We assemble learning toys for a large toy brand, which reopens our price every year. For its next range it wants a square-head desktop companion robot: a face on a screen, a head that turns and nods, two paddle arms, and wheels to drive on.

1. Volume is 30,000 a year. It sells in the middle of the market, so cost counts in every piece. Drives, battery and other bought parts must be catalogue types that several makers offer.
2. With head straight and arms down it is at most 150 mm wide, 130 deep and 230 high. Mass is at most 750 g.
3. It drives at 0.1 m/s, turns on the spot, and stops by itself at a desk's edge. Even switched off, it stands on a tray tilted 8 degrees any way.
4. The head turns at least 35 degrees each way and looks at least 15 up and 8 down. Each arm swings at least 130 degrees forward from hanging.
5. The screen is at least 3 inches. The robot hears, speaks, sees its user, works on home Wi-Fi, and notices a stroke on the head or a hand before the chest.
6. It runs 3 hours on a charge at 3 W, and plays while charging from a 5 V USB-C charger. Plug bodies up to 12.35 x 6.5 mm must fit.
7. Children will force it. 10 N by hand at the head's edge or an arm's end does no damage, nor does lifting by the head with jerks of three times its weight. An arm that meets a hand yields below 2 N. A 20 N fingertip on the face must not reach the screen.
8. A fall from a 0.75 m desk frees neither battery nor small parts.
9. EN 71-1 and EN IEC 62115 apply: no moving gap round the neck admits a 5 mm finger, and the battery is reached only with a tool.
10. Use is indoors, 10 to 35 °C.
11. A round printed emblem, at least 24 mm across, changes with each edition without new body tooling.

---

**What the loads are**

I take 650 g as the working mass, so 6.4 N. A jerk by the head is then about 20 N upward through the neck. The harder case is a child who holds the body down and pushes the top of the head with 10 N. The top is 198 mm above the desk, so this is more than 1 N m at the neck's foot. Every joint in head and arms must either yield or meet a solid stop.

**Standing and driving**

A two-wheel balancer would be shorter, but it falls over when switched off, which need 3 forbids. Four driven wheels would add two motors and scrub their tyres in every turn. I choose two driven wheels at 68 mm track and a ball caster 50 behind the axle. The cell lies low between them. I estimate the centre of mass 83 above the desk and 19 behind the axle. The nearest tipping line, from a wheel to the caster, passes 17.5 from it: atan(17.5/83) is 12 degrees, about 9 with the head raised and turned as far as they go.

The wheels are 36 across. At 60 rpm that gives 0.11 m/s. An 8 degree slope asks 6.4 x sin 8 x 18 / 2 = 8 N mm per wheel, and a 150:1 N20 gear motor is rated at 40. The wheel's middle lies only 2 mm from the gear case, so the 3 mm shaft hardly bends.

Four infrared sensors look down. The front pair leads the tyres' contact by 23, the rear pair trails the caster by 10. Braking at 2 m/s² takes 3 mm, and a 20 ms delay adds 2. Braking harder than 2.2 m/s² would lift the tail, so a ramped skid under the front, 3 clear of the desk, catches that rock.

**A neck that a child can twist**

The cheap way to turn the head is a servo straight under it. Then more than 1 N m of side push lands on bushes a few millimetres apart, and the leads have no way through. Instead a hollow acetal spindle with a 10 mm bore turns in a 15 x 21 x 4 ball bearing in the deck, with a plain journal 12.6 below. The push becomes about 100 N at the journal. That goes through four ABS posts 9.5 long: 25 x 9.5 / 8.4 = 28 MPa at their roots. The yoke's 2 mm plate bears more: just above its gussets a sideways push gives 10 x 101 / 17.6 = 57 MPa, in glass-filled nylon.

A 298:1 gear motor turns the spindle through a 3:1 spur stage of module 0.6, rated 0.12 N m at the head. Starting the head to 60 deg/s in a tenth of a second takes about 0.004. The motor's pinion sits on a sprung detent clutch that I estimate slips at 0.085 N m, or 0.25 at the head. The potentiometer is geared to the spindle, so a slip never loses the angle. Travel is 40 degrees each way. Stops stand 3 degrees beyond: 10 N at the ear puts 28 N on each of two bosses, 12 MPa in acetal.

For the nod, a metal-geared micro servo sits inside the neck. The head weighs about 230 g with its centre some 37 above the axis, so at 16 degrees it asks about 2.3 x 37 x sin 16 = 23 N mm, against 120 rated. A push of 10 N at the top is 0.86 N m, nearly five times the servo's peak. A slipping clutch would let the head sag out of register. I use a preloaded torsion spring between horn and head seat: 1.2 wire, 4.5 turns on 10.8 mean diameter, about 137 N mm per radian. Wound 54 degrees it holds to 0.13 N m, and reaches 0.20 before the seat meets a tab on the neck. Then it returns the head. That 0.20 is over the servo's peak of 0.18: unless its gears are rated for it, the spring must be wound only 45 degrees, which keeps it below.

The neck covers are barrelled about the nod axis, so the gap stays about 2 behind and under 5 in front as the head moves.

**Arms that let go**

An arm swings 170 degrees, too far for a spring like the nod's to wind. Each arm therefore clicks round an acetal hub, with six detents under a coil spring. It slips at about 0.03 N m, which is 0.55 N at the hand, 55 from the pivot. A 15 g arm asks only about 0.004 N m. A lug on the arm runs in a slot of the side panel and stops it: 10 N at the hand becomes 50 N there, 11 MPa on the slot's end. After a slip the servo sweeps the arm from stop to stop to find zero again; this is to be tested.

**Shells and how they are made**

At 30,000 a year the plastic pieces are injection moulded. A one-piece body would trap its core, because the belly tucks under and the sides carry posts. So it divides into front and rear panels, two side frames and two side panels. The front panel and chest inset leave their moulds 30 degrees forward of upright. ABS at about 2 mm serves the body. The head takes PC-ABS at 2.3, since it falls first. Head seat, yoke and gear carrier are PA6-GF30; plain bearings are acetal against nylon or ABS. Springs are coiled, pads die-cut.

The emblem is a moulded badge of its own with a 26.8 face, held by a ring with three heat-staked studs, so an edition changes only print and colour. The face window is bonded on once the head is closed, and hides the four screws that tie the face to the shells.

**Power, leads and boards**

One protected 18650 cell of 3000 mAh gives 3.7 x 3.0 = 11.1 Wh, or 3.7 hours at 3 W. USB-C brings 7.5 W: 3 run the robot and the rest charges. The charger works only between 0 and 45 °C. The bay takes packs up to 70 x 19, and the lead unplugs in a well beside it. A sliding door with one captive screw closes both.

The drives plug into a body board over the cell, which also holds the charger. The head board carries Wi-Fi and amplifiers; display, camera, microphones and speakers plug into it. Only a six-wire harness and the nod servo's lead pass the spindle; the harness leaves the neck at the back through a grommet. Leads that fit each other's sockets share supply and ground pins.

**Building and opening it**

Motors, caster and sensors go into the bottom plate, then the body board. The deck is built aside, with two jig pins holding gear and potentiometer at mid travel while they mesh, and is screwed on four towers. Front panel, neck, sides, head and arms follow. Then comes the rear panel, which four screws free to uncover the plugs, and last the cell with its door.

**Check against the brief**

- Size: met, 130 wide, 113 deep over badge ring and port plug's tab, 198 high, and about 201 with the head raised. Mass: met, 650 g by estimate.
- Speed: met, 0.11 m/s. Turning on the spot: met, each wheel has its own reversible motor. Stopping at edges: to be tested, above all on a slanting approach. Tilt: it tips at about 9 degrees in its worst pose, by estimate; that the gears' friction keeps it from rolling is to be tested.
- Travel: met, 40 each way, 16 up, 10 down, arms 150 forward.
- Screen: met, 3.5 inches. Voice, sight, Wi-Fi, touch and hand sensing: to be tested. The chest sensor faces up and forward, so it sees hands, not obstacles; those are left to camera and wheel encoders.
- Running time: met, 3.7 hours when new, and 3.7 x 3.0 x 0.9 / 3 = 3.3 when the cell has lost a tenth. A 2600 mAh cell of the same size costs less, but would then give only 2.9. Play while charging: met, 7.5 W against 3. Plug bodies: the port is 13 x 7.4, but its 3 mm corner radius stops a 12.35 x 6.5 body with corners rounded by less than 1.7, so missed there. The radius must shrink to 1.3, and the port plug's with it. Whether the cell stays below the charger's 45 °C limit in a hot room is to be tested.
- 10 N by hand: to be tested. The yoke's plate reaches 57 MPa and the carrier posts 28, and one of the neck's two foot screws takes about 60 N. Lifting by the head: to be tested, 10 N per foot screw. Arm yield: 0.55 N at the hand's tip by estimate, but over 2 N within 30 / 2 = 15 mm of the pivot, so missed there. A clutch that slips at 0.07 N m would miss within 35; at 0.03 it still holds seven times what an arm asks. Whether 2 N must hold closer in is a question for the buyer.
- Fingertip on the face: met, the window bends about 1.2 with 1.7 behind it.
- Fall: to be tested.
- Neck gap: met, under 5 round the neck. Between head and body a finger fits, and needs 12 to get out again. With a stop at 22 up, a head forced back would leave 11 and could hold it. The stop therefore stands at 18: with the head's low rim 27 behind the axis, 11 + 27 x sin 4 = 13 stays open, and 16 up is still more than the 15 asked. The plinth under the neck stands 1.5 higher, and square corners would leave less than 12 with the head turned. They are rounded back to 21 from the pan axis, which leaves a little over 12, so that gap is to be tested. Battery behind a tool: met. The rest of both standards: to be tested.
- Indoor use at 10 to 35 °C: not shown; what the parts inside reach at 35 has to be measured against their ratings, also while charging; lips keep dust out, but nothing is sealed.
- Emblem: met, 26.8. Catalogue parts: met for motors, servos, bare cell, bearing and caster; the power switch is one maker's type, so missed there, and the other bought parts are to be checked. The switch must give way to a pattern that several makers build, with inlet board, slider and the slider's slot in the rear panel fitted to it. Price: not costed; the many moulds are what I would attack first.

One weakness lies outside the brief. The caster's ball is only 9.5 across. At a 2 mm mat edge it asks about 3.5 N of push, and the tyres grip with some 2.7, so thick mats will stop it. A ball about 13 across, in a larger seat, would ask about 2.5 and so just climb that edge, by estimate; whether the robot must cross mats is to be asked of the buyer.

The model that follows still has the nod spring wound 54 degrees, the port's 3 mm corner radius and the one maker's switch. The other switch's body, knob and travel must be settled before the moulds for slider and rear panel are cut.

design.py (build123d, millimetres) builds the pieces and their assembly, and ends with product, the parts list, where each made piece names the folder of its shop programs. Its other words: bodies: what moves as one, the first standing still; joins: how the copies of a body hold; joints: a tree, each at 0 in the pose drawn; stops: copies that meet at the end of a range; couples: gears, screws, belts and cables; rolls: how it runs on the floor; cables: drawn only; order: each copy with the way it comes from, and how far; show: about six seconds of the product at work; slack: loose by nature, but captive; along: threaded on before the wire is fixed; yearly: how many are made in a year; spec: the ratings, loads, sizes and flows of such a product; drives: what moves each axis; tools: tool points with their payload. Part 1 of 3:

FILE: design.py
"""Square-head desktop companion robot: two wheels, head pan and nod, two paddle arms.

Body pieces are built where they stand, about the pan axis. Side pieces are built on the side plane (y, z, x),
head pieces on the face (across, up, depth), and small pieces about their own axis.
"""
import math
from bisect import bisect
from functools import cache
from itertools import accumulate

from build123d import *


# ---- moulding and fastening
WALL, THIN, DRAFT, SEAM = 2, 1.6, 0.6, 0.1
PILOT, CLEAR, BOSS, HEAD_ROOM = 1.6, 2.3, 4.2, 4.3  # for 2 mm thread-forming screws
BIG_PILOT, BIG_CLEAR, BIG_BOSS = 2.05, 2.9, 5.4  # for 2.6 mm thread-forming screws
BOARD_T, BOARD_R = 1.6, 2
SHUT_OFF = 4  # the lean of edges along which a mould's halves shut on each other
BLEND, RIB_BLEND = 0.8, 0.5  # radii in the inside corners of walls, and at the roots of ribs and posts
GATE_ROOM = 0.5  # for a gate's vestige, where another piece lies against that face
SNAP_ROOM = 0.2  # past a barb, more than the lengths of two mouldings scatter
CRUSH = 0.1  # how far a crush rib stands into what it grips: 0.2 across, twice what moulding scatters

# ---- body
BODY_FRONT, BODY_BACK, BODY_TOP, SKIRT = -56, 51.5, 81.5, 12
BELLY_Z, CHEST_N, TUCK, BACK_R = 30, 2.6, 1.8, 8
SEAM_X, TONGUE_X, TONGUE = 40, (38.4, 42), (2.2, 3.5)
BACK_SEAM = BODY_BACK - BACK_R
FRAME_ROWS = [(SEAM_X + SEAM, 0), (42, 0.3), (44, 1.25), (45.8, 2.8), (47, 4.6)]  # x, inset from the body's profile
FRAME_IN, FRAME_OUT, RECESS = 43.5, 45.3, 5.2
PANEL_ROWS = [(47, 5.35), (48.2, 7.7), (49.2, 11.2), (49.8, 15.3), (50, 19)]
CHEST_TILT = 30  # the front panel and the inset leave their moulds this far forward of upright
INSET_W, INSET_SPAN, INSET_R, INSET_FLANGE = 52.6, (-8.3, 67), 7, 2.2
SLOT_W, SLOT_H, SLOT_AT = 39, 9, 3.9
RANGER_H, RANGER_SCREWS = 74.8, [(-24, 2), (24, 2)]
PLINTH_ROWS = [(79.3, 50, 47, 22), (81.1, 45.6, 41, 19.3), (82, 42.6, 37.8, 17.8), (83, 41, 36, 17)]  # z, width, depth, corner: round, to leave a finger 12 under the turned head
BADGE_Z, RING_OUT, RING_IN, RING_PROUD, RING_PEAK = 37.2, 33.6, 27, 1.1, 1.3
STAKE_D, STAKE_HEAD, STAKE_R, BADGE_BACK = 1.6, 2.8, 15.2, 3.2
CREASE_Y, CREASE_Z, CREASE_W, CREASE_X = (-14, 30), 19.6, 1.2, 49.1  # the shallow line low on each side panel
HOOKS, HOOK_W, HOOK_T, HOOK_X, BARB = [(-40, 33), (21, 33)], 5, 1.2, 38.3, 0.6  # a blade lifts them through the open back
PANEL_PEGS, PEG_D, PEG_X = [(-29, 33), (10, 33)], 3, 39.3  # they are in their holes before the barbs touch
REAR_LOW, REAR_HIGH, REAR_SEAT = [(19, x) for x in (-36.3, 36.3)], [(66, x) for x in (-26, 26)], 48.1  # z, x of the rear panel's screws

# ---- bottom plate
FLOOR_Z, TRAY_TOP, TRAY_X, TRAY_Y = 4, 14, 43.4, (-52, 49.3)
WHEEL_Y, WHEEL_D, WHEEL_W, TRACK, RIM_D = -15, 36, 8, 68, 31
AXLE_Z, MOTOR_X = WHEEL_D / 2, 32
CLAMP_SCREWS = [(x, WHEEL_Y + y) for x in (-13, 13) for y in (-8.7, 8.7)]
BAY_Y, BAY_L, BAY_W, BAY_TOP = 15.6, 71, 19.6, 27  # takes protected 18650 packs up to 70 x 19
CELL_D, CELL_L = 18.6, 69  # 18650 with its protection board
WELL_AT, WELL_W, WELL_FRONT = (0, 2.6), 32, -1.3  # the cell's plug hangs in a well beside the bay, with room for a finger at each end
DOOR_Z, DOOR_X, DOOR_Y, DOOR_SLIDE, DOOR_SCREW, DOOR_TONGUES = (5.8, 7.4), 37.5, (4.4, 27.2), 2.6, (0, -5.8), (-17, 17)
DOOR_TABS = [(WELL_W + 3.6, WELL_FRONT - 1.5), (9, DOOR_SCREW[1] - 3.8)]  # width and front edge, over the well and round the screw
INSERT_Z, INSERT_D, INSERT_L = 10.9, 3, 4  # M2 brass insert; the door's captive screw drops clear of it
CAPTIVE_L, CAPTIVE_NECK, CAPTIVE_THREAD, KEEPER = 8, 1.5, 2.8, (1.55, 5, 0.3)
TOWERS, TOWER_TOP = [(-23, -26.5), (23, -26.5), (-32.5, 39.5), (32.5, 39.5)], 57
LOW_LUGS, HIGH_LUGS = [(-43, 19), (33.5, 19)], [(-22, 66), (32, 66)]  # y, z of the side frames' screws
CASTER_Y, CASTER_BALL, CASTER_Z, CASTER_PITCH, CASTER_BASE = 35.1, 9.5, 10.1, 13.5, (19.1, 12.2, 1.6)  # 3/8 inch ball caster
CASTER_SCREWS = [(s * CASTER_PITCH / 2, CASTER_Y) for s in (-1, 1)]
FRONT_LEAD, REAR_LEAD, SENSOR_Z, SENSOR_ARM = 23, 10, 10.5, 7  # the edge sensors lead tyres and caster; the robot stops in 6 from full speed
EDGE_SENSORS = [(s * x, y) for x, y in ((36, WHEEL_Y - FRONT_LEAD), (23, CASTER_Y + REAR_LEAD)) for s in (-1, 1)]
SENSOR_SCREWS = [(x - math.copysign(SENSOR_ARM, x), y) for x, y in EDGE_SENSORS]
SKID_Y, SKID_D, SKID_CLEAR, SKID_SEAT, SKID_TOP = -38.5, 12, 3, 5, 9.6  # it passes over the edge of a desk mat

# ---- pan drive
DECK_Z, DECK_Y = (70, 72), (-28, 43)
BEARING_IN, BEARING_OUT, BEARING_W, BEARING_Z = 15, 21, 4, 71.5  # 6702
BEARING_TOP, RETAINER_T = BEARING_Z + BEARING_W, 1.5
RETAINER_SCREWS = [(16 * math.cos(math.radians(a)), 16 * math.sin(math.radians(a))) for a in (90, 210, 330)]
MODULE, GEAR_TEETH, PINION_TEETH, BACKLASH, GEAR_Z = 0.6, 60, 20, 0.16, (65.5, 69.5)
PAN_RATIO, PAN_CENTRES = GEAR_TEETH / PINION_TEETH, MODULE * (GEAR_TEETH + PINION_TEETH) / 2
CARRIER_Z, PINION_Z = (58.5, 60.5), 63.9  # the pinion's hub ends 0.8 above the potentiometer's bush
CARRIER_SCREWS = [(x, y) for x in (-12, 12) for y in (-PAN_CENTRES, PAN_CENTRES)]
TAIL_D, CLIP_GROOVE, CABLE_BORE, FLANGE_D = 13, 12.4, 10, 25  # groove for DIN 471 13 x 1
PAN_RANGE, PAN_OVERRUN, STOP_R, STOP_H = 40, 3, (8.7, 12), 2.2
# the motor's pinion clicks round its hub at about 0.085 N m, 0.25 at the head; the potentiometer keeps to the head
PAN_CLUTCH_Z, PAN_CLUTCH_D, PAN_SPIGOT_D, PAN_SPRING_SEAT = (62.2, 63.8, 73.6), 10.4, 5.8, 68.5
PAN_SPRING_WIRE, PAN_SPRING_D, PAN_SPRING_FREE, PAN_SPRING_COILS = 0.7, 7.8, 9, 2.5
# jig pins through the deck hold gear and potentiometer at mid travel while they are meshed
GEAR_TIMING, PINION_TIMING, POT_TAB, POT_TAB_D = 14.2, 3.65, -4.6, 1.6
INSET_POSTS = [(x, y) for x in (-21, 21) for y in (3, 22)]

# ---- neck
NECK_Z, NOD_Z, NECK_BASE, NECK_R = 83.4, 112, 17.5, 15.5
NECK_ROWS = [(0, 0), (7, 0.15), (13.5, 0.5), (17.3, 1.3), (19.3, 3), (20, 5.5)]  # x, inset from the neck's profile
NECK_X = NECK_ROWS[-1][0]
BARRELS, BARREL_DROP = (19, 24), (1.3, 2.8)  # radii about the nod axis, front and back: the head's rim stays under 5 from them, too close for a finger
YOKE_X, FOOT_SCREWS = (-13, -11), [(8.4, -5), (-8.4, 5)]
LEFT_COVER_SCREWS, RIGHT_COVER_SCREWS = [(-10, 113), (11.5, 87.7)], [(-9, 105), (9, 105)]
NOD_SERVO_X, PIVOT_D, PIVOT_SEAT = 20.5, 7, -17.4
GROMMET_AT, GROMMET_D = 24, (2.2, 6, 8)  # degrees above the nod axis; bore, groove and flange
CHEEK_T, SEAT_HALF, SEAT_Z, SEAT_FOOT = 3.2, 13, (-5.8, 17, 19.5), (1, 3.5)  # about the nod axis
SEAT_SCREWS = [(x, y) for x in (-37, 37) for y in (-9.5, 18)]
NOD_UP, NOD_DOWN, TILT = 16, 10, 14  # further up, the head could hold a finger against the body
OVERRUN, NOD_TAB = 2, (20, 5, 6)  # degrees from a range's end to its stop; the nod stop's radius, half angle and half length
# servo saver: both legs of a preloaded spring pinch a lug of the horn and a lug of the head seat.
# The head gives from 0.13 N m, asks 0.20 at most before it meets a stop, and springs back to the servo
SAVER_AT, SAVER_WIRE, SAVER_R, SAVER_PITCH, SAVER_TURNS, SAVER_LEG, SAVER_PRELOAD = 45, 1.2, 5.4, 1.25, 4.5, 12, 54
HORN_JOURNAL, HORN_SPIGOT, HORN_X, HORN_LUG, SEAT_LUG = 7.6, 9, (24.2, 25.6, 31.4, 33.2), (6.5, 9), (9.5, 12.5)  # x: shoulder, screw's seat, flange, end

# ---- micro servo (23 x 12.2, screws 28 apart) and N20 gear motor (12 x 10, 3 mm D-shaft)
SERVO_L, SERVO_W, SERVO_H, SERVO_NOSE, SERVO_HOLES = 22.8, 12.2, 28.5, 5.9, (8.5, -19.5)
SERVO_TABS, SERVO_LID, SPLINE_Z, SPLINE_D, SPLINE_TEETH = (-12.5, -10), -5.8, (0.3, 3.5), (4.3, 4.9), 20
N20_W, N20_H, N20_GEARS, N20_L, N20_HOLES, SHAFT_D, SHAFT_FLAT, SHAFT_L, ENCODER_T = 12, 10, 9, 24, 9, 3, 1, 10, 1.2
SERVO_LEAD = -26  # the lead leaves the middle of the nose end, this far below the top

# ---- head
FACE_AHEAD, FACE_UP = 29.5, 37.5  # the window's centre from the nod axis
HEAD_A, HEAD_B, HEAD_N = 54, 48.3, (3.65, 4.1)  # half width, half height, fullness above and below
HEAD_BULGE, HEAD_WIDEST, HEAD_DEPTH, BACK_N, HEAD_WALL = 1.1, 30, 76, 5.8, 2.3
WINDOW_A, WINDOW_B, WINDOW_T, TAPE = 49.5, 44, 1.5, 0.1
BEZEL_ROWS = [(0, 3.2), (0.7, 1.9), (2.2, 0.85), (4.5, 0.25), (7.5, 0)]  # depth, inset
BAND_DEPTH, BAND_T, SHELL_FRONT, SHELL_LIP = (7.55, 9.45), 1.4, 9.5, (4.5, 11.3)
LEDGE, WINDOW_GATE = WINDOW_T + TAPE + THIN, 14
EAR_DEPTH, EAR_D, EAR_X, COLLAR_X, COLLAR_D = 38, 44, 54.1, (50.8, 52.2), 41.4
EAR_SLOTS, EAR_SLOT_R, EAR_SLOT_W, DISH_D = 32, (14.4, 18.4), 1.3, 10
SCOOP_R, SCOOP_DEPTH, SCOOP_L = 5, 1.4, 15.2  # the groove from the ear's dish toward the face
SPEAKER_D, SPEAKER_X, EAR_KEY = 28, (43.3, 48.3), 3
GASKET_D, GASKET_X = (41.6, 47.6), 49.7  # squeezed from 1.5 to about 1 behind the shells' collar
CAMERA_AT, CAMERA_W, LENS_D, MICS, MIC_PORT = (0, 38.2), 8.5, 3, [(-33, 37), (33, 37)], 1.2
BOOT_D, MIC_D, SENSOR_BACK, LEAD_SLOT = 6.4, 4, 7.2, 1.6
DISPLAY_W, DISPLAY_H, DISPLAY_T, DISPLAY_V, ACTIVE, DISPLAY_PADS = 76.9, 63.9, 3.2, -1, (70.1, 52.6), 25  # 3.5 inch module
PLATE_DEPTH, BEZEL_SCREWS = (11.5, 13.1), [(x, v) for x in (-44, 44) for v in (-14, 14)]
# four screws under the window tie the face to both shells, and so close the head at its front
FACE_SCREWS, FACE_SEAT, FACE_LUG = [(x, v) for v in (-22, 22) for x in (-43.5, 43.5)], 9.9, (13.5, 20)
BACK_SCREWS, LUG_DEPTH, BACK_SEAT = [(-18, 5.5), (18, 5.5)], (66.5, 72), 73.6
NECK_GAP, NECK_GAP_BACK, CROWN_PAD, ANTENNA_AT = 21, 54, 45.7, (32, -27)

# ---- arms
SHOULDER, SERVO_X = (-3.5, 58), 38.5
ROOT_R, TIP_R, ARM_L = 19, 13, 42
ARM_ROWS = [(51.2, 2.8), (51.8, 1.4), (53.1, 0.45), (55.6, 0)]  # x, inset
ARM_X, ARM_SEAM = ARM_ROWS[0][0], ARM_ROWS[-1][0]
CAP_X, CAP_ROUND, CAP_SLOPE = 63.7, 5.5, 20  # the crown, the width of its round edge, the length of its fall to the hand
CAP_BAND, DISC_D, DISC_T, DIMPLE_AT = 2.8, 26, 1.2, 45
DISC_BORE, DISC_CATCH, DISC_DRAFT, CAP_GATE = 20.4, 57, 1.5, (8, 8)
JOURNAL_D, SPIGOT_D, HUB_FLANGE, HUB_END, SPRING_SEAT, SLEEVE_D, SLEEVE_END = 9, 7, 16, 58.5, 53.4, 9.3, 57.6
DETENTS, DETENT_H, DETENT_R, SPRING_WIRE, SPRING_D, SPRING_FREE, SPRING_COILS = 6, 0.6, (4.8, 7.6), 0.65, 11.2, 8.3, 2  # slips at about 0.03 N m
ARM_STOP_R, ARM_STOP_HALF, ARM_STOP_X = (9.6, 12.4), 12, 47.8  # a lug behind the shoulder runs in a slot of the side panel
ARM_SCREWS, ARM_PIN = [(-5, -12.6), (-5, 12.6)], (36, 0)
PANEL_SCREWS = [(SHOULDER[0] - 12.8 * math.sin(math.radians(a)), SHOULDER[1] - 12.8 * math.cos(math.radians(a))) for a in (15, 112)]  # under the arm's root
RAISED, SWING = (116, 139), (-20, 150)

# ---- boards. A socket is (x, y, ways, turn). All are keyed headers: 1.5 mm for wheel motors and servos, 2.5 mm for the cell, whose
# socket hangs underneath, and 1.25 mm for the rest. Leads that fit each other's sockets have supply and ground on the same pins
BODY_BOARD_Z, BODY_BOARD = 31, (-27, 27, -17, 45)
BODY_BOARD_HOLES = [(x, y) for x in (-22, 22) for y in (-1.5, 34.3)]
BODY_SOCKETS = {"cell": (*WELL_AT, 5, 0), "inlet": (-0.6, 27, 7, 180), "left wheel": (13.5, -13.5, 6, 0), "right wheel": (-13.5, -13.5, 6, 0),
                "pan": (4.2, -13.5, 2, 0), "pot": (23.5, 27, 3, 90), "left arm": (11, 41.5, 3, 0), "right arm": (-11, 41.5, 3, 0), "nod": (0, 41.5, 3, 0),
                "head": (-23.5, 8.5, 6, 90), "edge 1": (-23.5, -11, 3, 90), "edge 2": (23.5, -11, 3, 90), "edge 3": (-21.5, 41.5, 3, 0),
                "edge 4": (21.5, 41.5, 3, 0), "ranger": (-3.1, -13.5, 4, 0)}
DRIVE_SOCKETS = ("left wheel", "right wheel", "left arm", "right arm", "nod")
INLET_Z, INLET_BOARD, INLET_HOLES = 60, (-18, 18, 32.5, 49.2), [(-14.5, 37), (14.5, 37)]
INLET_SOCKETS, USB_X, LAMP_X, TETHER, STUD_D = {"inlet": (0, 35.7, 7, 0)}, -8, 2, 14, 2.4
SWITCH_X, SWITCH_Y, SWITCH_SIZE, SWITCH_TRAVEL, KNOB_W, KNOB_DROP = 10, 46.4, (9, 3.6, 3.5), 2, 1.5, 2.5  # slide switch JS102011SAQN
SLIDER_W, SLIDER_H, SLIDER_PROUD, SLIDER_Z = 4.6, 4, 1.2, INLET_Z - BOARD_T - KNOB_DROP
PORT_W, PORT_H, PORT_Z = 13, 7.4, INLET_Z - BOARD_T - 1.6  # room for a USB-C plug's overmould, 12.35 x 6.5
HEAD_BOARD_DEPTH, HEAD_BOARD = 16, (-35, 35, -13, 33)
HEAD_BOARD_HOLES = [(x, v) for x in (-31, 31) for v in (-9, 29)]
HEAD_SOCKETS = {"neck": (-19, -7, 6, 0), "speaker 1": (-30, 9, 2, 90), "speaker 2": (30, 9, 2, 90), "mic 1": (-21.5, 29, 5, 0), "mic 2": (21.5, 29, 5, 0),
                "camera": (-10, 29, 4, 0), "touch": (11.5, 29, 2, 0)}
MODULE_AT, FLEX_AT, PLUG_H, CELL_PLUG_H = (0, 13), (0, -8), 5.7, 9.8

SIDE, UP = Plane.YZ, Plane.ZX
CHEST = Plane.XY.rotated((CHEST_TILT, 0, 0))
FRONT = Plane.XZ.shift_origin((0, 0, BADGE_Z))
FAR = 200


# ================================================================ features and outlines
def cut(*tools):
    add(list(tools), mode=Mode.SUBTRACT)


def keep(tool):
    add(tool, mode=Mode.INTERSECT)


def lean(height, draft=DRAFT):
    return abs(height) * math.tan(math.radians(draft))


def bosses(spots, root, tip, d, on=Plane.XY, draft=DRAFT):
    """Round posts or cores, d across at the tip and wider toward the root."""
    planes = [Plane((*spot, root), z_dir=(0, 0, tip - root)) for spot in spots]
    if not draft:
        return [on * Solid.make_cylinder(d / 2, abs(tip - root), plane) for plane in planes]
    return [on * Solid.make_cone(d / 2 + lean(tip - root, draft), d / 2, abs(tip - root), plane) for plane in planes]


def rods(spots, start, end, d, on=Plane.XY):
    return bosses(spots, start, end, d, on, 0)


def pilots(spots, mouth, floor, d=PILOT, on=Plane.XY):
    """Cored holes for thread-forming screws, d across at the mouth."""
    return bosses(spots, mouth, floor, d - 2 * lean(floor - mouth), on)


def oblong(xs, ys, z, r=0, grow=0):
    (x0, x1), (y0, y1) = sorted(xs), sorted(ys)
    wire = Wire.make_polygon([(x0 - grow, y0 - grow, z), (x1 + grow, y0 - grow, z), (x1 + grow, y1 + grow, z), (x0 - grow, y1 + grow, z)])
    return Face(wire).fillet_2d(r + grow, wire.vertices()).outer_wire() if r else wire


def pad(xs, ys, root, tip, r=0, on=Plane.XY, draft=DRAFT):
    """A rib, block or pocket, at size at the tip and wider toward the root."""
    if not draft:
        return on * prism(oblong(xs, ys, root, r), tip - root)
    return on * Solid.make_loft([oblong(xs, ys, root, r, lean(tip - root, draft)), oblong(xs, ys, tip, r)], ruled=True)


def box(xs, ys, zs, r=0, on=Plane.XY):
    return pad(xs, ys, *zs, r, on, 0)


def rounded(solid, level, r=BLEND):
    """Rounds the edges at that height: the floor of a pocket, or the top of the wall round it."""
    return solid.fillet(r, solid.edges().filter_by_position(Axis.Z, level - 0.01, level + 0.01))


def blended(solids, root, r=RIB_BLEND):
    """Walls, ribs or posts that stand on one level, with a radius at their roots."""
    floor = slab(root, root - math.copysign(1, solids[0].center().Z - root))
    whole = (floor + solids).solid()
    return (whole.fillet(r, [edge for wire in whole.faces().filter_by_position(Axis.Z, root - 0.01, root + 0.01).sort_by(SortBy.AREA)[-1].inner_wires() for edge in wire.edges()]) - floor).solids()


def about(middle, width):
    return middle - width / 2, middle + width / 2


def prism(wire, height):
    return Solid.extrude(Face(wire), (0, 0, height))


def slab(low, high):
    return box((-FAR, FAR), (-FAR, FAR), (low, high))


def smooth(fine, count, ways=None):
    """A spline through evenly spaced points of a finely stepped line."""
    run = [0, *accumulate((b - a).length for a, b in zip(fine, fine[1:]))]
    spots = [(bisect(run, s := run[-1] * k / count) - 1, s) for k in range(1, count)]
    points = [fine[0], *(fine[i] + (fine[i + 1] - fine[i]) * ((s - run[i]) / (run[i + 1] - run[i])) for i, s in spots), fine[-1]]
    ways = ways or (fine[1] - fine[0], fine[-1] - fine[-2])
    return Edge.make_spline(points, [Vector(w).normalized() * (run[-1] / count) for w in ways], parameters=list(range(count + 1)), scale=False)


def even(rows, count=9):
    """Rows at even steps, on curves that pass through the given ones and never overshoot them."""
    steps = [math.dist(a, b) for a, b in zip(rows, rows[1:])]
    rates = [[(v - u) / h for u, v in zip(a, b)] for a, b, h in zip(rows, rows[1:], steps)]
    slopes = [rates[0], *([2 * p * q / (p + q) if p * q > 0 else 0 for p, q in zip(a, b)] for a, b in zip(rates, rates[1:])), rates[-1]]
    out = []
    for i in range(count):
        s, k = i * sum(steps) / (count - 1), 0
        while k < len(steps) - 1 and s > steps[k]:
            s, k = s - steps[k], k + 1
        t, h = s / steps[k], steps[k]
        out.append([(1 + 2 * t) * (1 - t) ** 2 * a + t * (1 - t) ** 2 * h * p + t * t * (3 - 2 * t) * b + t * t * (t - 1) * h * q
                    for a, b, p, q in zip(rows[k], rows[k + 1], slopes[k], slopes[k + 1])])
    return out


def sculpt(outline, rows, count=9):
    """A smooth solid through an outline at each row."""
    return Solid.make_loft([outline(*row) for row in even(rows, count)])


def full(a, b, n, degrees):
    """The point of a superellipse in that direction."""
    c, s = math.cos(math.radians(degrees)), math.sin(math.radians(degrees))
    r = (abs(c / a) ** n + abs(s / b) ** n) ** (-1 / n)
    return r * c, r * s


def body_outline(x, inset, bottom=3, corner=None):
    """The body's profile on the side plane: tucked belly, full chest, flat top and upright back."""
    a, b, top, back = -BODY_FRONT - inset, BODY_TOP - BELLY_Z - inset, BODY_TOP - inset, BODY_BACK - inset
    belly = [bottom + (BELLY_Z - bottom) * k / 40 for k in range(40)]
    fine = [Vector(TUCK * ((BELLY_Z - z) / (BELLY_Z - SKIRT)) ** 2 - a, z, x) for z in belly]
    fine += [Vector(-u, BELLY_Z + v, x) for u, v in (full(a, b, CHEST_N, k / 2) for k in range(181))]
    r = corner or BACK_R - inset
    return Wire([smooth(fine, 12, (fine[1] - fine[0], (1, 0, 0))), Edge.make_line(fine[-1], (back - r, top, x)),
                 Edge.make_tangent_arc((back - r, top, x), (1, 0, 0), (back, top - r, x)),
                 Edge.make_line((back, top - r, x), (back, bottom, x)), Edge.make_line((back, bottom, x), fine[0])])


@cache
def trunk(inset, half=45):
    """The body's profile drawn straight across."""
    return SIDE * prism(body_outline(-half, inset, 3 - inset / 10), 2 * half)


def inset_opening(grow):
    return CHEST * prism(oblong(about(0, INSET_W), INSET_SPAN, 30, INSET_R, grow), 90)


def sensor_slot(grow):
    return CHEST * prism(oblong(about(0, SLOT_W), about(SLOT_AT, SLOT_H), 70, SLOT_H / 2 - 0.7, grow), 25)


def badge_rod(d, spots=((0, 0),)):
    return rods(spots, 40, 90, d, FRONT)


STAKES = [(STAKE_R * math.cos(math.radians(a)), STAKE_R * math.sin(math.radians(a))) for a in (90, 235, 305)]


def face_outline(a, b, depth, n=HEAD_N, draft=0):
    """The head's rounded square. With draft, both halves lean in from the seam."""
    edges, slope = [], lean(1, draft)
    for way, power in zip((1, -1), n):
        fine = [Vector(u - math.copysign(slope * v * (1 - v / b) ** 2, u), way * v, depth) for u, v in (full(a, b, power, k / 2) for k in range(361))]
        edges.append(smooth(fine, 16, ((-slope, way, 0), (-slope, -way, 0))))
    return Wire(edges)


def face_prism(inset, front, back, a=HEAD_A, b=HEAD_B):
    return prism(face_outline(a - inset, b - inset, front), back - front)


@cache
def skull(wall=0):
    """The head behind the trim band, or the room that lies a wall inside it."""
    a, b, long = HEAD_A + HEAD_BULGE - wall, HEAD_B - wall, HEAD_DEPTH - HEAD_WIDEST - wall
    front = SHELL_FRONT - wall / 2
    rows = [(d, a - HEAD_BULGE * ((HEAD_WIDEST - d) / (HEAD_WIDEST - SHELL_FRONT)) ** 2, b, 0, 1.2) for d in (front, (front + HEAD_WIDEST) / 2)]
    for degrees in (0, 11, 21, 29.5, 36.5, 42.5, 48, 54, 61, 69, 77.5, 86.5):
        u, w = full(1, 1, BACK_N, degrees)
        back = (1 - u) ** 0.7  # the back grows rounder and takes more draft
        rows.append((HEAD_WIDEST + long * w - 4 * w ** 4 * u * u, a * u, b * u * (1 - 0.08 * w * w), back, 1.2 + 12 * back))
    return Solid.make_loft([face_outline(p, q, d, [n + (2 - n) * back for n in HEAD_N], draft) for d, p, q, back, draft in rows])


def neck_outline(x, inset, bottom=NECK_Z - 1, wall=0):
    """An upright column with a round top, and a barrel about the nod axis on its front and back."""
    r, low, slope = NECK_R - inset, bottom - inset / 10, (NECK_BASE - NECK_R) / (NOD_Z - NECK_Z)
    edges, shelves, feet, (high, deep) = [], [], [], (drop + wall + x * lean(1) for drop in BARREL_DROP)
    for side, radius in zip((-1, 1), (barrel - inset for barrel in BARRELS)):
        at = lambda round_r, drop: Vector(side * math.sqrt(round_r ** 2 - drop ** 2), NOD_Z - drop, x)
        meets = (math.sqrt((1 + slope ** 2) * radius ** 2 - r ** 2) - slope * r) / (1 + slope ** 2)
        shelf, corner, root = at(r, high), at(radius, deep), at(radius, meets)
        foot = Vector(side * (r + slope * (NOD_Z - low)), low, x)
        run = [(foot, root), (root, at(radius, (meets + deep) / 2), corner), (corner, shelf)]
        edges.append([(Edge.make_three_point_arc if len(points) > 2 else Edge.make_line)(*points[::-side]) for points in run[::-side]])
        shelves.append(shelf)
        feet.append(foot)
    return Wire([*edges[0], Edge.make_three_point_arc(shelves[0], (0, NOD_Z + r, x), shelves[1]), *edges[1], Edge.make_line(feet[1], feet[0])])


def sector(radii, angles, root, tip, draft=DRAFT):
    """Part of a ring about z, at size at the tip and wider toward the root."""
    def outline(z, grow):
        at = lambda r, side: Vector(r, 0, z).rotate(Axis.Z, sum(angles) / 2 + side * ((angles[1] - angles[0]) / 2 + math.degrees(grow / r)))
        inner, outer = ([at(r, side) for side in (-1, 0, 1)] for r in (radii[0] - grow, radii[1] + grow))
        return Wire([Edge.make_line(inner[0], outer[0]), Edge.make_three_point_arc(*outer), Edge.make_line(outer[2], inner[2]), Edge.make_three_point_arc(*inner[::-1])])
    return Solid.make_loft([outline(root, lean(tip - root, draft)), outline(tip, 0)], ruled=True)


def paddle(x, inset, short=0):
    """The arm's outline: a large round at the shoulder and a small one at the hand."""
    root, tip, long = ROOT_R - inset, TIP_R - inset, ARM_L - short
    s = (root - tip) / long
    c = math.sqrt(1 - s * s)
    p = [(root * s, root * c, x), (long + tip * s, tip * c, x), (long + tip * s, -tip * c, x), (root * s, -root * c, x)]
    return Wire([Edge.make_line(p[0], p[1]), Edge.make_three_point_arc(p[1], (long + tip, 0, x), p[2]),
                 Edge.make_line(p[2], p[3]), Edge.make_three_point_arc(p[3], (-root, 0, x), p[0])])


def spline(start, end, play=0):
    """A servo's serrated output, or with play its socket."""
    corners = [Vector(SPLINE_D[k % 2] / 2 + play, 0, start).rotate(Axis.Z, k * 180 / SPLINE_TEETH) for k in range(2 * SPLINE_TEETH)]
    return prism(Wire.make_polygon(corners), end - start)


def d_shaft(start, end, play=0):
    return rods([(0, 0)], start, end, SHAFT_D + play)[0] - box((-SHAFT_D, SHAFT_D), (SHAFT_FLAT + play / 2, SHAFT_D), (start - 1, end + 1))


def crush_ribs(surface, way, mouth, floor, angles=range(0, 360, 60), r=0.6):
    """Ribs with a lead-in that press outward (1) or inward (-1) on a surface of that radius."""
    rib = turned((0, mouth), (r / 2, mouth), (r, mouth + math.copysign(0.8, floor - mouth)), (r, floor), (0, floor))
    return [(Pos(surface + way * (CRUSH - r), 0) * rib).rotate(Axis.Z, angle) for angle in angles]


def d_bore(mouth, end):
    """A hub's bore for the D-shaft: a light press whose flat drives it; three crush ribs hold on those that come out wide."""
    ribs = crush_ribs(SHAFT_D / 2, -1, mouth, end + 1, (210, 330), 0.4) + crush_ribs(SHAFT_FLAT, -1, mouth, end + 1, [90], 0.4)
    return d_shaft(mouth - 1, end + 0.5, -0.03) - ribs


def teeth(count, z, phase=0):
    """Involute teeth at 20 degrees; with phase 0 a tooth points along +x."""
    pitch, pressure = MODULE * count / 2, math.radians(20)
    base, tip, root = pitch * math.cos(pressure), pitch + MODULE, pitch - 1.25 * MODULE
    involute = lambda r: math.tan(t := math.acos(min(base / r, 1))) - t
    half = lambda r: math.degrees((math.pi * MODULE - BACKLASH) / 4 / pitch + involute(pitch) - involute(r))
    at = lambda r, k, side: Vector(r, 0, z).rotate(Axis.Z, (k + phase) * 360 / count + side * half(r))
    start, edges = max(base, root), []
    for k in range(count):
        edges += [Edge.make_three_point_arc(at(start, k, -1), at(pitch, k, -1), at(tip, k, -1)), Edge.make_line(at(tip, k, -1), at(tip, k, 1)),
                  Edge.make_three_point_arc(at(tip, k, 1), at(pitch, k, 1), at(start, k, 1)), Edge.make_line(at(root, k, 1), at(root, k + 1, -1))]
        if start > root:
            edges += [Edge.make_line(at(start, k, 1), at(root, k, 1)), Edge.make_line(at(root, k + 1, -1), at(start, k + 1, -1))]
    return Wire(edges)


def hook(root, shoulder, catch):
    """A snap hook that hangs from root. Its face lies on y = 0, and its barb points to -y."""
    section = [(HOOK_T + 0.15, root), (-BARB - 0.1, root), (-BARB, shoulder), (0, shoulder), (0, catch),
               (-BARB, catch), (-BARB, catch - 0.9), (0.2, catch - 2.4), (HOOK_T, catch - 2.4)]
    strip = Solid.extrude(Face(Wire.make_polygon([(-HOOK_W, y, z) for y, z in section])), (2 * HOOK_W, 0, 0))
    return strip & pad(about(0, HOOK_W), (-2, 2), root + 1, catch - 3)


LEDGE_END = HOOK_X + SNAP_ROOM


def window_edge(x):
    """The edge of a hook's window on the barb's side, which the ledge carries on."""
    return lean(FRAME_IN - x, SHUT_OFF) - BARB - 0.25


def ledge(play=0.05):
    """What a hook catches on. The barb passes the frame's wall freely, and only climbs the ramp near its end."""
    low, end = window_edge(FRAME_IN), LEDGE_END
    section = [(low - 1.45, FRAME_IN), (low, FRAME_IN), (window_edge(end + 2.6), end + 2.6), (-play, end + 1), (-play, end), (low - 1.35, end)]
    strip = Solid.extrude(Face(Wire.make_polygon([(-HOOK_W, y, z) for y, z in section])), (2 * HOOK_W, 0, 0))
    return strip & pad(about(0, HOOK_W + 0.4), (-4, 2), FRAME_IN + 1, end - 1)


def hook_windows():
    return [pad(about(y, HOOK_W + 0.7), (z + window_edge(LEDGE_END), z + HOOK_T + BARB + 0.1), FRAME_OUT + 1, LEDGE_END, draft=SHUT_OFF) for y, z in HOOKS]


def detents(level, radii, play=0):
    """A clutch's radial ridges, standing on its hub's flange."""
    section = [(-DETENT_H - 0.3 - play, -0.1), (-0.2 - play, DETENT_H + play), (0.2 + play, DETENT_H + play), (DETENT_H + 0.3 + play, -0.1)]
    ridge = Solid.extrude(Face(Wire.make_polygon([(radii[0] - 2 * play, y, level + z) for y, z in section])), (radii[1] - radii[0] + 4 * play, 0, 0))
    return [ridge.rotate(Axis.Z, k * 360 / DETENTS) for k in range(DETENTS)]


def turned(*points):
    """Revolves a section of (radius, height) points about z. A third number rounds that corner."""
    section = Face(Wire.make_polygon([(r, 0, z) for r, z, *_ in points]))
    for r, z, corner in (point for point in points if len(point) > 2):
        section = section.fillet_2d(corner, section.vertices().sort_by_distance((r, 0, z))[:1])
    return Solid.revolve(section, 360, Axis.Z)


def foot_top(x):
    return NECK_Z + WALL + lean(12 - x)


CENTRE = [(0, 0)]


# ================================================================ body shells
def band(*rows):
    """The body's profile drawn across through rows of (x, inset), alike on both sides."""
    both = [*((-x, inset) for x, inset in reversed(rows)), *rows]
    return SIDE * Solid.make_loft([body_outline(x, inset, 3 - inset / 10) for x, inset in both], ruled=True)


@cache
def body_skin():
    """The band between the side frames, with a tongue along both edges."""
    with BuildPart() as room:
        add(trunk(WALL))
        cut(*(box((s * (TONGUE_X[0] - 0.15), s * FAR), (-FAR, FAR), (TRAY_TOP + 0.3, FAR)) for s in (-1, 1)))
        add(band((TONGUE_X[0] - 0.2, WALL + 0.05), (TONGUE_X[0], TONGUE[1]), (44, TONGUE[1])))
    with BuildPart() as skin:
        add(band((SEAM_X - 0.12, 0), (SEAM_X, TONGUE[0]), (TONGUE_X[1] - 0.1, TONGUE[0]), (TONGUE_X[1], TONGUE[1] + 0.1)))
        cut(room.part, slab(0, SKIRT))
    return skin.part


def make_front_panel():
    with BuildPart() as panel:
        add(body_skin())
        cut(box((-FAR, FAR), (BACK_SEAM - SEAM, FAR), (0, FAR)))
        cut(inset_opening(0))
        cut(*badge_rod(RING_IN))
        cut(*(box(about(x, STAKE_D + 0.15), (0, y + math.copysign(STAKE_D / 2 + 0.1, y)), (40, 90), on=FRONT) for x, y in STAKES))  # notches for the ring's studs
    return panel.part


def make_rear_panel():
    """The service cover: four screws free it, and it uncovers both boards' plugs."""
    with BuildPart() as panel:
        add(band((SEAM_X - 0.12, 0), (SEAM_X, TONGUE[0])))
        cut(trunk(WALL), slab(0, SKIRT), box((-FAR, FAR), (-FAR, BACK_SEAM + SEAM), (0, FAR)))
        add(bosses(REAR_LOW + REAR_HIGH, BODY_BACK - 1, REAR_SEAT, HEAD_ROOM + 2.2, UP))
        cut(*rods(REAR_LOW + REAR_HIGH, REAR_SEAT + THIN, BODY_BACK + 1, HEAD_ROOM, UP), *rods(REAR_LOW + REAR_HIGH, REAR_SEAT - 1, BODY_BACK, CLEAR, UP))
        with BuildSketch(Plane.XZ.offset(-BODY_BACK - 1)):
            with Locations((-USB_X, PORT_Z)):
                RectangleRounded(PORT_W, PORT_H, 3)
            with Locations((TETHER - USB_X, PORT_Z)):
                Circle(STUD_D / 2)
            with Locations((-SWITCH_X, SLIDER_Z)):
                RectangleRounded(SLIDER_W + SWITCH_TRAVEL + 0.6, SLIDER_H + 0.5, 0.8)
            with Locations((-LAMP_X, INLET_Z - BOARD_T - 0.6)):  # the charging lamp shines through
                Circle(0.8)
            with Locations((0, 42)), GridLocations(5, 0, 9, 1):  # vents over the charger
                SlotOverall(10, 1.6, rotation=90)
        extrude(amount=WALL + 2, mode=Mode.SUBTRACT)
    return panel.part


def make_port_plug():
    """Pulled out by its raised tab. A strap with a barbed stud keeps it on the robot while that charges."""
    stud = STUD_D / 2
    with BuildPart() as plug:
        with BuildSketch():
            RectangleRounded(PORT_W + 3, PORT_H + 3, 4)
            with Locations((TETHER / 2, 0)):
                SlotCenterToCenter(TETHER, 4)
        extrude(amount=1)
        with BuildSketch():
            RectangleRounded(PORT_W + 0.3, PORT_H + 0.3, 3.15)
            RectangleRounded(PORT_W - 2.4, PORT_H - 2.4, 1.8, mode=Mode.SUBTRACT)
        extrude(amount=-WALL)
        chamfer(plug.faces().sort_by(Axis.Z)[0].outer_wire().edges(), 0.4)
        add(Pos(TETHER, 0) * turned((0, 0), (stud, 0), (stud, -WALL - 0.1), (stud + 0.5, -WALL - 0.1), (stud - 0.5, -WALL - 1.9), (0, -WALL - 1.9)))
        add(pad(about(-PORT_W / 2 + 0.5, 1.4), about(0, 6), 1, 4, 0.6, draft=2))
    return plug.part


def make_switch_slider():
    """A ribbed cap on the switch's knob; its flange runs behind the rear panel."""
    flange, top = (0.2, 1.2), BODY_BACK + SLIDER_PROUD - SWITCH_Y - SWITCH_SIZE[1] / 2
    with BuildPart() as slider:
        add(box(about(0, SLIDER_W + 2 * SWITCH_TRAVEL + 1.2), (0.15 - KNOB_DROP, SLIDER_H / 2 + 1), flange, 0.6))
        add(pad(about(0, SLIDER_W), about(0, SLIDER_H), flange[1], top - 0.5, 0.6))
        add([pad(about(x, 0.8), about(0, SLIDER_H - 1), top - 0.5, top, draft=10) for x in (-1.5, 0, 1.5)])
        cut(box(about(0, KNOB_W - 0.04), about(0, KNOB_W - 0.04), (0, 2.3)), pad(about(0, KNOB_W - 0.04), about(0, KNOB_W - 0.04), flange[0], flange[0] + 0.3, draft=45))
    return slider.part


def make_chest_inset():
    with BuildPart() as inset:
        add(trunk(0, 32) & inset_opening(-SEAM))
        add(trunk(WALL + 0.05, 33) & inset_opening(INSET_FLANGE))
        add(sculpt(lambda z, w, d, r: oblong(about(0, w), about(0, d), z, r), PLINTH_ROWS, 6))
        cut(trunk(WALL - 0.1) & inset_opening(-1.7))
        cut(trunk(TONGUE[1]))
        add(bosses(RANGER_SCREWS, RANGER_H + 6.4, RANGER_H, BOSS, CHEST))
        cut(*pilots(RANGER_SCREWS, RANGER_H, RANGER_H + 5.7, on=CHEST))
        cut(sensor_slot(0))
        cut(*rods([(0, BODY_TOP * math.sin(math.radians(CHEST_TILT)))], 50, 90, FLANGE_D + 1.6, CHEST))  # under the neck
    return inset.part


def make_chest_window():
    with BuildPart() as window:
        add(trunk(0.5) & sensor_slot(-SEAM))
        add(trunk(WALL - 0.05) & sensor_slot(1.3))
        cut(trunk(3))
    return window.part


def make_badge_ring(staked=True):
    """Three studs pass through the front panel and the badge's flange, and are heat-staked behind them."""
    head_t = 0.7
    with BuildPart() as ring:
        with BuildSketch(FRONT.offset(40)):
            Circle(RING_OUT / 2)
            Polygon((-3.4, RING_OUT / 2 - 1), (3.4, RING_OUT / 2 - 1), (0.4, RING_OUT / 2 + RING_PEAK), (-0.4, RING_OUT / 2 + RING_PEAK), align=None)
            Circle(RING_IN / 2, mode=Mode.SUBTRACT)
        extrude(amount=30)
        keep(trunk(-RING_PROUD))
        cut(trunk(0))
        end = BADGE_BACK + head_t * (1 if staked else (STAKE_HEAD / STAKE_D) ** 2)
        add([(stud & trunk(-0.4)) - trunk(end - 0.2 * staked) for stud in badge_rod(STAKE_D, STAKES)])
        if staked:
            add([(head & trunk(BADGE_BACK)) - trunk(end) for head in badge_rod(STAKE_HEAD, STAKES)])
    return ring.part


def make_badge():
    with BuildPart() as badge:
        add(badge_rod(RING_IN - 2 * SEAM)[0] & trunk(-0.3))
        add(badge_rod(RING_OUT + 2)[0] & trunk(WALL))
        cut(badge_rod(RING_IN - 3.2)[0] & trunk(THIN - 0.3))
        cut(trunk(BADGE_BACK))
        cut(*badge_rod(STAKE_D + 0.15, STAKES))
    return badge.part


SERVO_SCREWS = [(SHOULDER[0] - u, SHOULDER[1]) for u in SERVO_HOLES]


@cache
def make_left_frame():
    with BuildPart() as frame:
        add(sculpt(body_outline, FRAME_ROWS, 6))
        cut(Solid.make_loft([body_outline(x, inset, 2) for x, inset in ((39, 1.9), (42.2, 2.05), (FRAME_IN, 2.6))], ruled=True))
        cut(prism(body_outline(FRAME_OUT, RECESS, 2), 3))
        cut(box((-FAR, FAR), (0, SKIRT), (0, FAR)))
        # the inner wall of the groove that takes the front panel's tongues
        add(prism(body_outline(40.7, TONGUE[1] + 0.15), 3) - prism(body_outline(40, TONGUE[1] + 1.35, 2), 5) - box((-FAR, FAR), (0, TRAY_TOP + 1), (0, FAR)))
        # shoulder bearing, and the posts of servo and side panel
        add(bosses([SHOULDER], FRAME_IN, 41, JOURNAL_D + 3.6) + bosses([SHOULDER], FRAME_OUT, 48.9, JOURNAL_D + 3.6))
        add(bosses(SERVO_SCREWS, FRAME_IN, SERVO_X + SERVO_TABS[1], BOSS))
        add(bosses(PANEL_SCREWS, FRAME_OUT, 47, BOSS) + bosses(PANEL_SCREWS, FRAME_IN, 40.3, BOSS))
        add(rods(LOW_LUGS + HIGH_LUGS, FRAME_IN, TRAY_X - 0.05, HEAD_ROOM))
        cut(*hook_windows())
        add([Pos(*spot) * ledge() for spot in HOOKS])
        cut(*(core for end in (40, 50) for core in bosses([SHOULDER], end, (FRAME_IN + FRAME_OUT) / 2, JOURNAL_D + 0.3)))
        cut(*bosses([SHOULDER], 48.9, 48.5, JOURNAL_D + 0.35, draft=45))
        cut(*pilots(SERVO_SCREWS, SERVO_X + SERVO_TABS[1], SERVO_X - 2), *pilots(PANEL_SCREWS, 47, 41.5), *rods(LOW_LUGS + HIGH_LUGS, 43, 46, CLEAR))
        cut(*rods(PANEL_PEGS, 43, 46, PEG_D + 0.2), *bosses(PANEL_PEGS, FRAME_OUT, FRAME_OUT - 0.4, PEG_D + 0.2, draft=45))
    return frame.part


def make_right_frame():
    return mirror(make_left_frame(), Plane.XY)


def panel_outline(x, inset):
    past = inset - PANEL_ROWS[0][1]
    return body_outline(x, inset, SKIRT + past, BACK_R - PANEL_ROWS[0][1] + 0.4 * past)


@cache
def make_left_panel():
    (edge, inset), peg, reach = PANEL_ROWS[0], PEG_D / 2, OVERRUN + ARM_STOP_HALF
    with BuildPart() as panel:
        add(sculpt(panel_outline, PANEL_ROWS, 6))
        add(prism(panel_outline(edge, inset), FRAME_OUT - edge))
        cut(sculpt(panel_outline, [(x - THIN - 0.2 * (k == 0), i + 1.2 - 0.25 * k) for k, (x, i) in enumerate(PANEL_ROWS)], 6))
        add([Pos(y, z) * hook(48.7, FRAME_OUT, HOOK_X) for y, z in HOOKS])
        add(bosses(PANEL_SCREWS, 49, 47, HEAD_ROOM + 2.2))
        add([Pos(*spot) * turned((0, 48.8), (peg + 0.05, 48.8), (peg - 0.03, PEG_X + 1.5), (peg - 0.7, PEG_X), (0, PEG_X)) for spot in PANEL_PEGS])
        cut(Pos(*SHOULDER) * sector((HUB_FLANGE / 2 - 1, ARM_STOP_R[1] + 0.5), (90 - SWING[1] - reach, 90 - SWING[0] + reach), 46, 51, 0))
        cut(pad(CREASE_Y, about(CREASE_Z, CREASE_W), 51, CREASE_X, 0.5, draft=20))
        cut(*rods(PANEL_SCREWS, 48.3, 51, HEAD_ROOM), *rods(PANEL_SCREWS, 46, 49, CLEAR), *rods([SHOULDER], 46, 51, HUB_FLANGE + 0.8))
    return panel.part


def make_right_panel():
    return mirror(make_left_panel(), Plane.XY)


# ================================================================ chassis
def tray(wall=0):
    """Tucked under at the front and sides; the back is upright and thinner, so that the edge sensors lie right at it."""
    rows = [(FLOOR_Z + wall, wall + 2 - wall / 4, 3.2 - wall / 4, 0.15), (SKIRT, wall + 0.05, 0, 0.04), (TRAY_TOP + wall, wall, 0, 0)]  # z, inset, more at the front, inset at the back
    return Solid.make_loft([oblong((-TRAY_X, TRAY_X), (TRAY_Y[0] + more, TRAY_Y[1] + inset - back - 0.75 * wall), z, 6, -inset) for z, inset, more, back in rows], ruled=True)


def door_recess(grow, root, tip):
    return [pad(about(0, 2 * (DOOR_X + grow)), (DOOR_Y[0] - DOOR_SLIDE - grow, DOOR_Y[1] + grow), root, tip, 2 + grow),
            *(pad(about(0, wide + 2 * grow), (front - DOOR_SLIDE - grow, BAY_Y), root, tip, 3 + grow) for wide, front in DOOR_TABS)]


def keeper_slot(wall, root):
    """Where the keeper, and above it the undone screw, slide with the door."""
    (x, y), steps = DOOR_SCREW, ((KEEPER[1] / 2 + 0.3 + wall, DOOR_Z[1] + KEEPER[2] + 0.2), (INSERT_D / 2 + 0.1 + wall, INSERT_Z))
    return [pad(about(x, 2 * half), (y - DOOR_SLIDE - half, y + half), root, top + wall, half - 0.3) for half, top in steps]


def bay(wall, root):
    return rounded(pad(about(0, BAY_L + 2 * wall), about(BAY_Y, BAY_W + 2 * wall), root, BAY_TOP + wall, 1 + wall), BAY_TOP + wall, BLEND + wall)


def well(wall, root):
    return rounded(pad(about(WELL_AT[0], WELL_W + 2 * wall), (WELL_FRONT - wall, BAY_Y), root, BAY_TOP + wall, 3 + wall), BAY_TOP + wall, BLEND + wall)


def caster_pocket(wall, root):
    return pad(about(0, CASTER_BASE[0] + 0.5 + 2 * wall), about(CASTER_Y, CASTER_BASE[1] + 0.5 + 2 * wall), root, CASTER_Z + wall, 6 + wall)


def tongue_slots(low, high):
    return [box(about(x, 8.4), (DOOR_Y[1] + SEAM, DOOR_Y[1] + DOOR_SLIDE + 0.2), (low, high)) for x in DOOR_TONGUES]


def underside_cores(grow=0):
    """The hollows that open downward: cell bay and well, towers, posts, the sockets of skid and caster, and their screws' holes."""
    return [bay(grow, FLOOR_Z + 2.5), well(grow, FLOOR_Z + 2.5), caster_pocket(grow, FLOOR_Z - 1), *pilots(CASTER_SCREWS, CASTER_Z, CASTER_Z + 5.2 + grow, PILOT + 2 * grow),
            *bosses(TOWERS, FLOOR_Z - 1, TOWER_TOP - WALL + grow, 5.4 + 2 * grow),
            *bosses(BODY_BOARD_HOLES, FLOOR_Z - 1, BODY_BOARD_Z - 9 + grow, 2.2 + 2 * grow), *bosses([(0, SKID_Y)], FLOOR_Z - 1, SKID_TOP + grow, BOSS + 0.3 + 2 * grow),
            *bosses([(0, SKID_Y)], FLOOR_Z - 1, SKID_SEAT + grow, SKID_D + 2 * (GATE_ROOM + grow)), *keeper_slot(grow, FLOOR_Z + 2.5),
            *rods([DOOR_SCREW], DOOR_Z[1], INSERT_Z + INSERT_L + 1 + grow, INSERT_D + 2 * grow)]

def make_bottom_plate():
    floor, shelf = FLOOR_Z + WALL, DOOR_Z[1] + THIN
    with BuildPart() as plate:
        add(tray())
        cut(rounded(tray(WALL), floor))
        add(blended([*door_recess(THIN + SEAM, floor, shelf), caster_pocket(THIN, floor)], floor, BLEND))
        add(blended([bay(THIN, shelf), well(THIN, shelf)], shelf, BLEND) + keeper_slot(1.4, floor))
        # webs that tie the caster's pocket to the bay, the clamp's posts to the well, and the rear sensors' posts to the wall
        add(pad(about(0, 15), (BAY_Y, CASTER_Y - 3), floor, CASTER_Z + THIN))
        add([pad(about(x, 2.4), (y, WELL_FRONT), floor, AXLE_Z + 4) for x, y in CLAMP_SCREWS if y > WHEEL_Y])
        add([pad(about(x, 3.4), (y, TRAY_Y[1] - 0.8), floor, SENSOR_Z) for x, y in SENSOR_SCREWS if y > 0])
        add(blended(bosses(TOWERS, floor, TOWER_TOP, 8.4), floor, BLEND) + blended(bosses(BODY_BOARD_HOLES, floor, BODY_BOARD_Z, 4.8), floor))
        add(bosses([DOOR_SCREW], floor, INSERT_Z + INSERT_L + 2.4, 2.2 * INSERT_D))
        add(blended(bosses([(0, SKID_Y)], SKID_SEAT + 1.8, SKID_TOP + THIN, 7.6), SKID_SEAT + 1.8) + bosses([(0, SKID_Y)], floor - 0.5, SKID_SEAT + 1.8, SKID_D + 2 * (GATE_ROOM + THIN)))
        add(blended(bosses(CLAMP_SCREWS, floor, AXLE_Z + N20_H / 2, BOSS) + bosses(SENSOR_SCREWS, floor, SENSOR_Z, BOSS), floor))
        add(bosses(CASTER_SCREWS, CASTER_Z, CASTER_Z + 6.5, BOSS))
        add([pad(about(x, 4), (42.5, REAR_SEAT - 0.05), FLOOR_Z + 1, z + 2.4) & (tray() + slab(TRAY_TOP, FAR)) for z, x in REAR_LOW])
        cut(*pilots(REAR_LOW, REAR_SEAT + 0.5, REAR_SEAT - 5, on=UP))
        for side in (-1, 1):
            for x in (MOTOR_X - N20_L + 0.9, MOTOR_X - N20_GEARS + 3):  # motor cradles
                add(blended([pad(about(side * x, 1.4), (WHEEL_Y - 8, WHEEL_Y + 8), floor, AXLE_Z + 2)], floor))
                cut(pad(about(side * x, 3), about(WHEEL_Y, N20_W + 0.15), AXLE_Z + 3, AXLE_Z - N20_H / 2))
            for y, z in LOW_LUGS:
                add(pad((side * 38, side * (TRAY_X - 0.1)), about(y, 4), FLOOR_Z + 1, z + 2.4) & (tray() + slab(TRAY_TOP, FAR)))
            cut(*pilots(LOW_LUGS, side * (TRAY_X + 1), side * 37, on=SIDE))
            cut(box(about(side * TRACK / 2, WHEEL_W + 2), about(WHEEL_Y, 30), (FLOOR_Z - 1, floor + 0.5), 1))
            cut(rods([(WHEEL_Y, AXLE_Z)], *about(side * TRACK / 2, WHEEL_W + 2), WHEEL_D + 1.6, SIDE)[0] & slab(floor + 0.3, SKIRT))
        cut(*door_recess(SEAM + 0.05, FLOOR_Z - 1, DOOR_Z[1]))
        cut(*underside_cores())
        cut(*tongue_slots(DOOR_Z[0] - SEAM, TRAY_TOP))
        cut(*rods(TOWERS, TOWER_TOP - 3, TOWER_TOP + 1, BIG_CLEAR), *rods([(0, SKID_Y)], SKID_TOP - 1, SKID_TOP + 3, CLEAR))
        cut(*pilots(BODY_BOARD_HOLES, BODY_BOARD_Z, BODY_BOARD_Z - 7), *pilots(CLAMP_SCREWS, AXLE_Z + N20_H / 2, AXLE_Z - 3))
        cut(*pilots(SENSOR_SCREWS, SENSOR_Z, FLOOR_Z + 1))
        cut(*(box(about(x, 6.3), about(y, 4.8), (FLOOR_Z - 1, floor + BLEND + 0.1)) for x, y in EDGE_SENSORS))
        cut(box(about(WELL_AT[0], 15.7), about(WELL_AT[1], 6.5), (BAY_TOP - 1, BAY_TOP + 3), 0.6))  # the cell's socket hangs through here
    return plate.part


def make_battery_door():
    with BuildPart() as door:
        with BuildSketch(Plane.XY.offset(DOOR_Z[0])):
            with Locations((0, sum(DOOR_Y) / 2)):
                RectangleRounded(2 * DOOR_X, DOOR_Y[1] - DOOR_Y[0], 2)
            for wide, front in DOOR_TABS:
                with Locations((0, (front + BAY_Y) / 2)):
                    RectangleRounded(wide, BAY_Y - front, 3)
            with Locations([(x, DOOR_Y[1]) for x in DOOR_TONGUES]):
                RectangleRounded(8, 2 * DOOR_SLIDE - 0.6, 1)
            with Locations(DOOR_SCREW):
                Circle(CLEAR / 2, mode=Mode.SUBTRACT)
        extrude(amount=DOOR_Z[1] - DOOR_Z[0])
    return door.part


PAD_SIZE, PAD_T, END_PAD_D = (50, 10), 1.5, 12


def make_foam_pad():
    """Squeezed to 1 thick: one under the cell and two behind the display."""
    with BuildPart() as foam:
        with BuildSketch():
            RectangleRounded(*PAD_SIZE, 2)
        extrude(amount=PAD_T)
    return foam.part


def make_end_pad():
    """One at each end of the bay takes up the cell's tolerance in length."""
    with BuildPart() as foam:
        with BuildSketch():
            Circle(END_PAD_D / 2)
        extrude(amount=PAD_T)
    return foam.part


ENCODER_X, ENCODER_SLOT = MOTOR_X - N20_L - ENCODER_T / 2, (ENCODER_T + 0.4, 15.6)


def make_motor_clamp():
    """Two ribs run from end to end and bridge the encoders' slots, so that each wheel's load is borne across the middle."""
    top = AXLE_Z + N20_H / 2
    with BuildPart() as clamp:
        with BuildSketch(Plane.XY.offset(top)):
            with Locations((0, WHEEL_Y)):
                RectangleRounded(55, N20_W + 0.6, 1.5)
                RectangleRounded(33, 22.6, 3)
                with GridLocations(2 * ENCODER_X, 0, 2, 1):  # the encoders' boards hold the motors endwise
                    Rectangle(*ENCODER_SLOT, mode=Mode.SUBTRACT)
            with Locations(CLAMP_SCREWS):
                Circle(CLEAR / 2, mode=Mode.SUBTRACT)
        extrude(amount=WALL)
        add([pad(about(0, 53), about(WHEEL_Y + y, 1.2), top + WALL, top + WALL + 4) for y in (-4.5, 4.5)])
    return clamp.part


WHEEL_IN, WHEEL_OUT = (TRACK - WHEEL_W) / 2 - MOTOR_X, (TRACK + WHEEL_W) / 2 - MOTOR_X  # along the motor's shaft


def make_wheel():
    r, web = RIM_D / 2, WHEEL_OUT - THIN
    with BuildPart() as wheel:
        add(turned((0, 2), (3.2, 2), (3.3, web), (r - 1.6, web), (r - 1.5, WHEEL_IN), (r - 0.4, WHEEL_IN), (r - 0.08, WHEEL_IN + 0.6), (r, WHEEL_OUT - 1),
                   (r + 1, WHEEL_OUT - 1), (r + 1, WHEEL_OUT), (3.3, WHEEL_OUT), (3.2, SHAFT_L - 1), (0, SHAFT_L - 1)))
        with BuildSketch(Plane.XY.offset(web)):
            with PolarLocations(9, 5):
                Circle(2.6)
        extrude(amount=THIN, mode=Mode.SUBTRACT)
        cut(d_bore(2, SHAFT_L))
    return wheel.part


def make_tyre():
    bore = 0.97 * RIM_D / 2  # stretched onto the rim
    with BuildPart() as tyre:
        with BuildSketch(Plane.XZ):
            with BuildLine():
                Polyline((WHEEL_D / 2 - 0.7, WHEEL_IN), (bore - 0.08, WHEEL_IN), (bore, WHEEL_OUT - 1), (WHEEL_D / 2 - 0.7, WHEEL_OUT - 1))
                ThreePointArc((WHEEL_D / 2 - 0.7, WHEEL_OUT - 1), (WHEEL_D / 2, (WHEEL_IN + WHEEL_OUT - 1) / 2), (WHEEL_D / 2 - 0.7, WHEEL_IN))
            make_face()
        revolve(axis=Axis.Z)
    return tyre.part


def make_skid():
    """A shallow ramp all round, let into the floor; it touches only when the robot rocks forward."""
    r = SKID_D / 2
    with BuildPart() as skid:
        add(turned((0, SKID_CLEAR), (r / 2, SKID_CLEAR), (r, FLOOR_Z), (r, SKID_SEAT), (BOSS / 2 + 0.05, SKID_SEAT), (BOSS / 2, SKID_TOP), (0, SKID_TOP)))
        cut(*pilots(CENTRE, SKID_TOP, SKID_TOP - 5.2))
    return skid.part
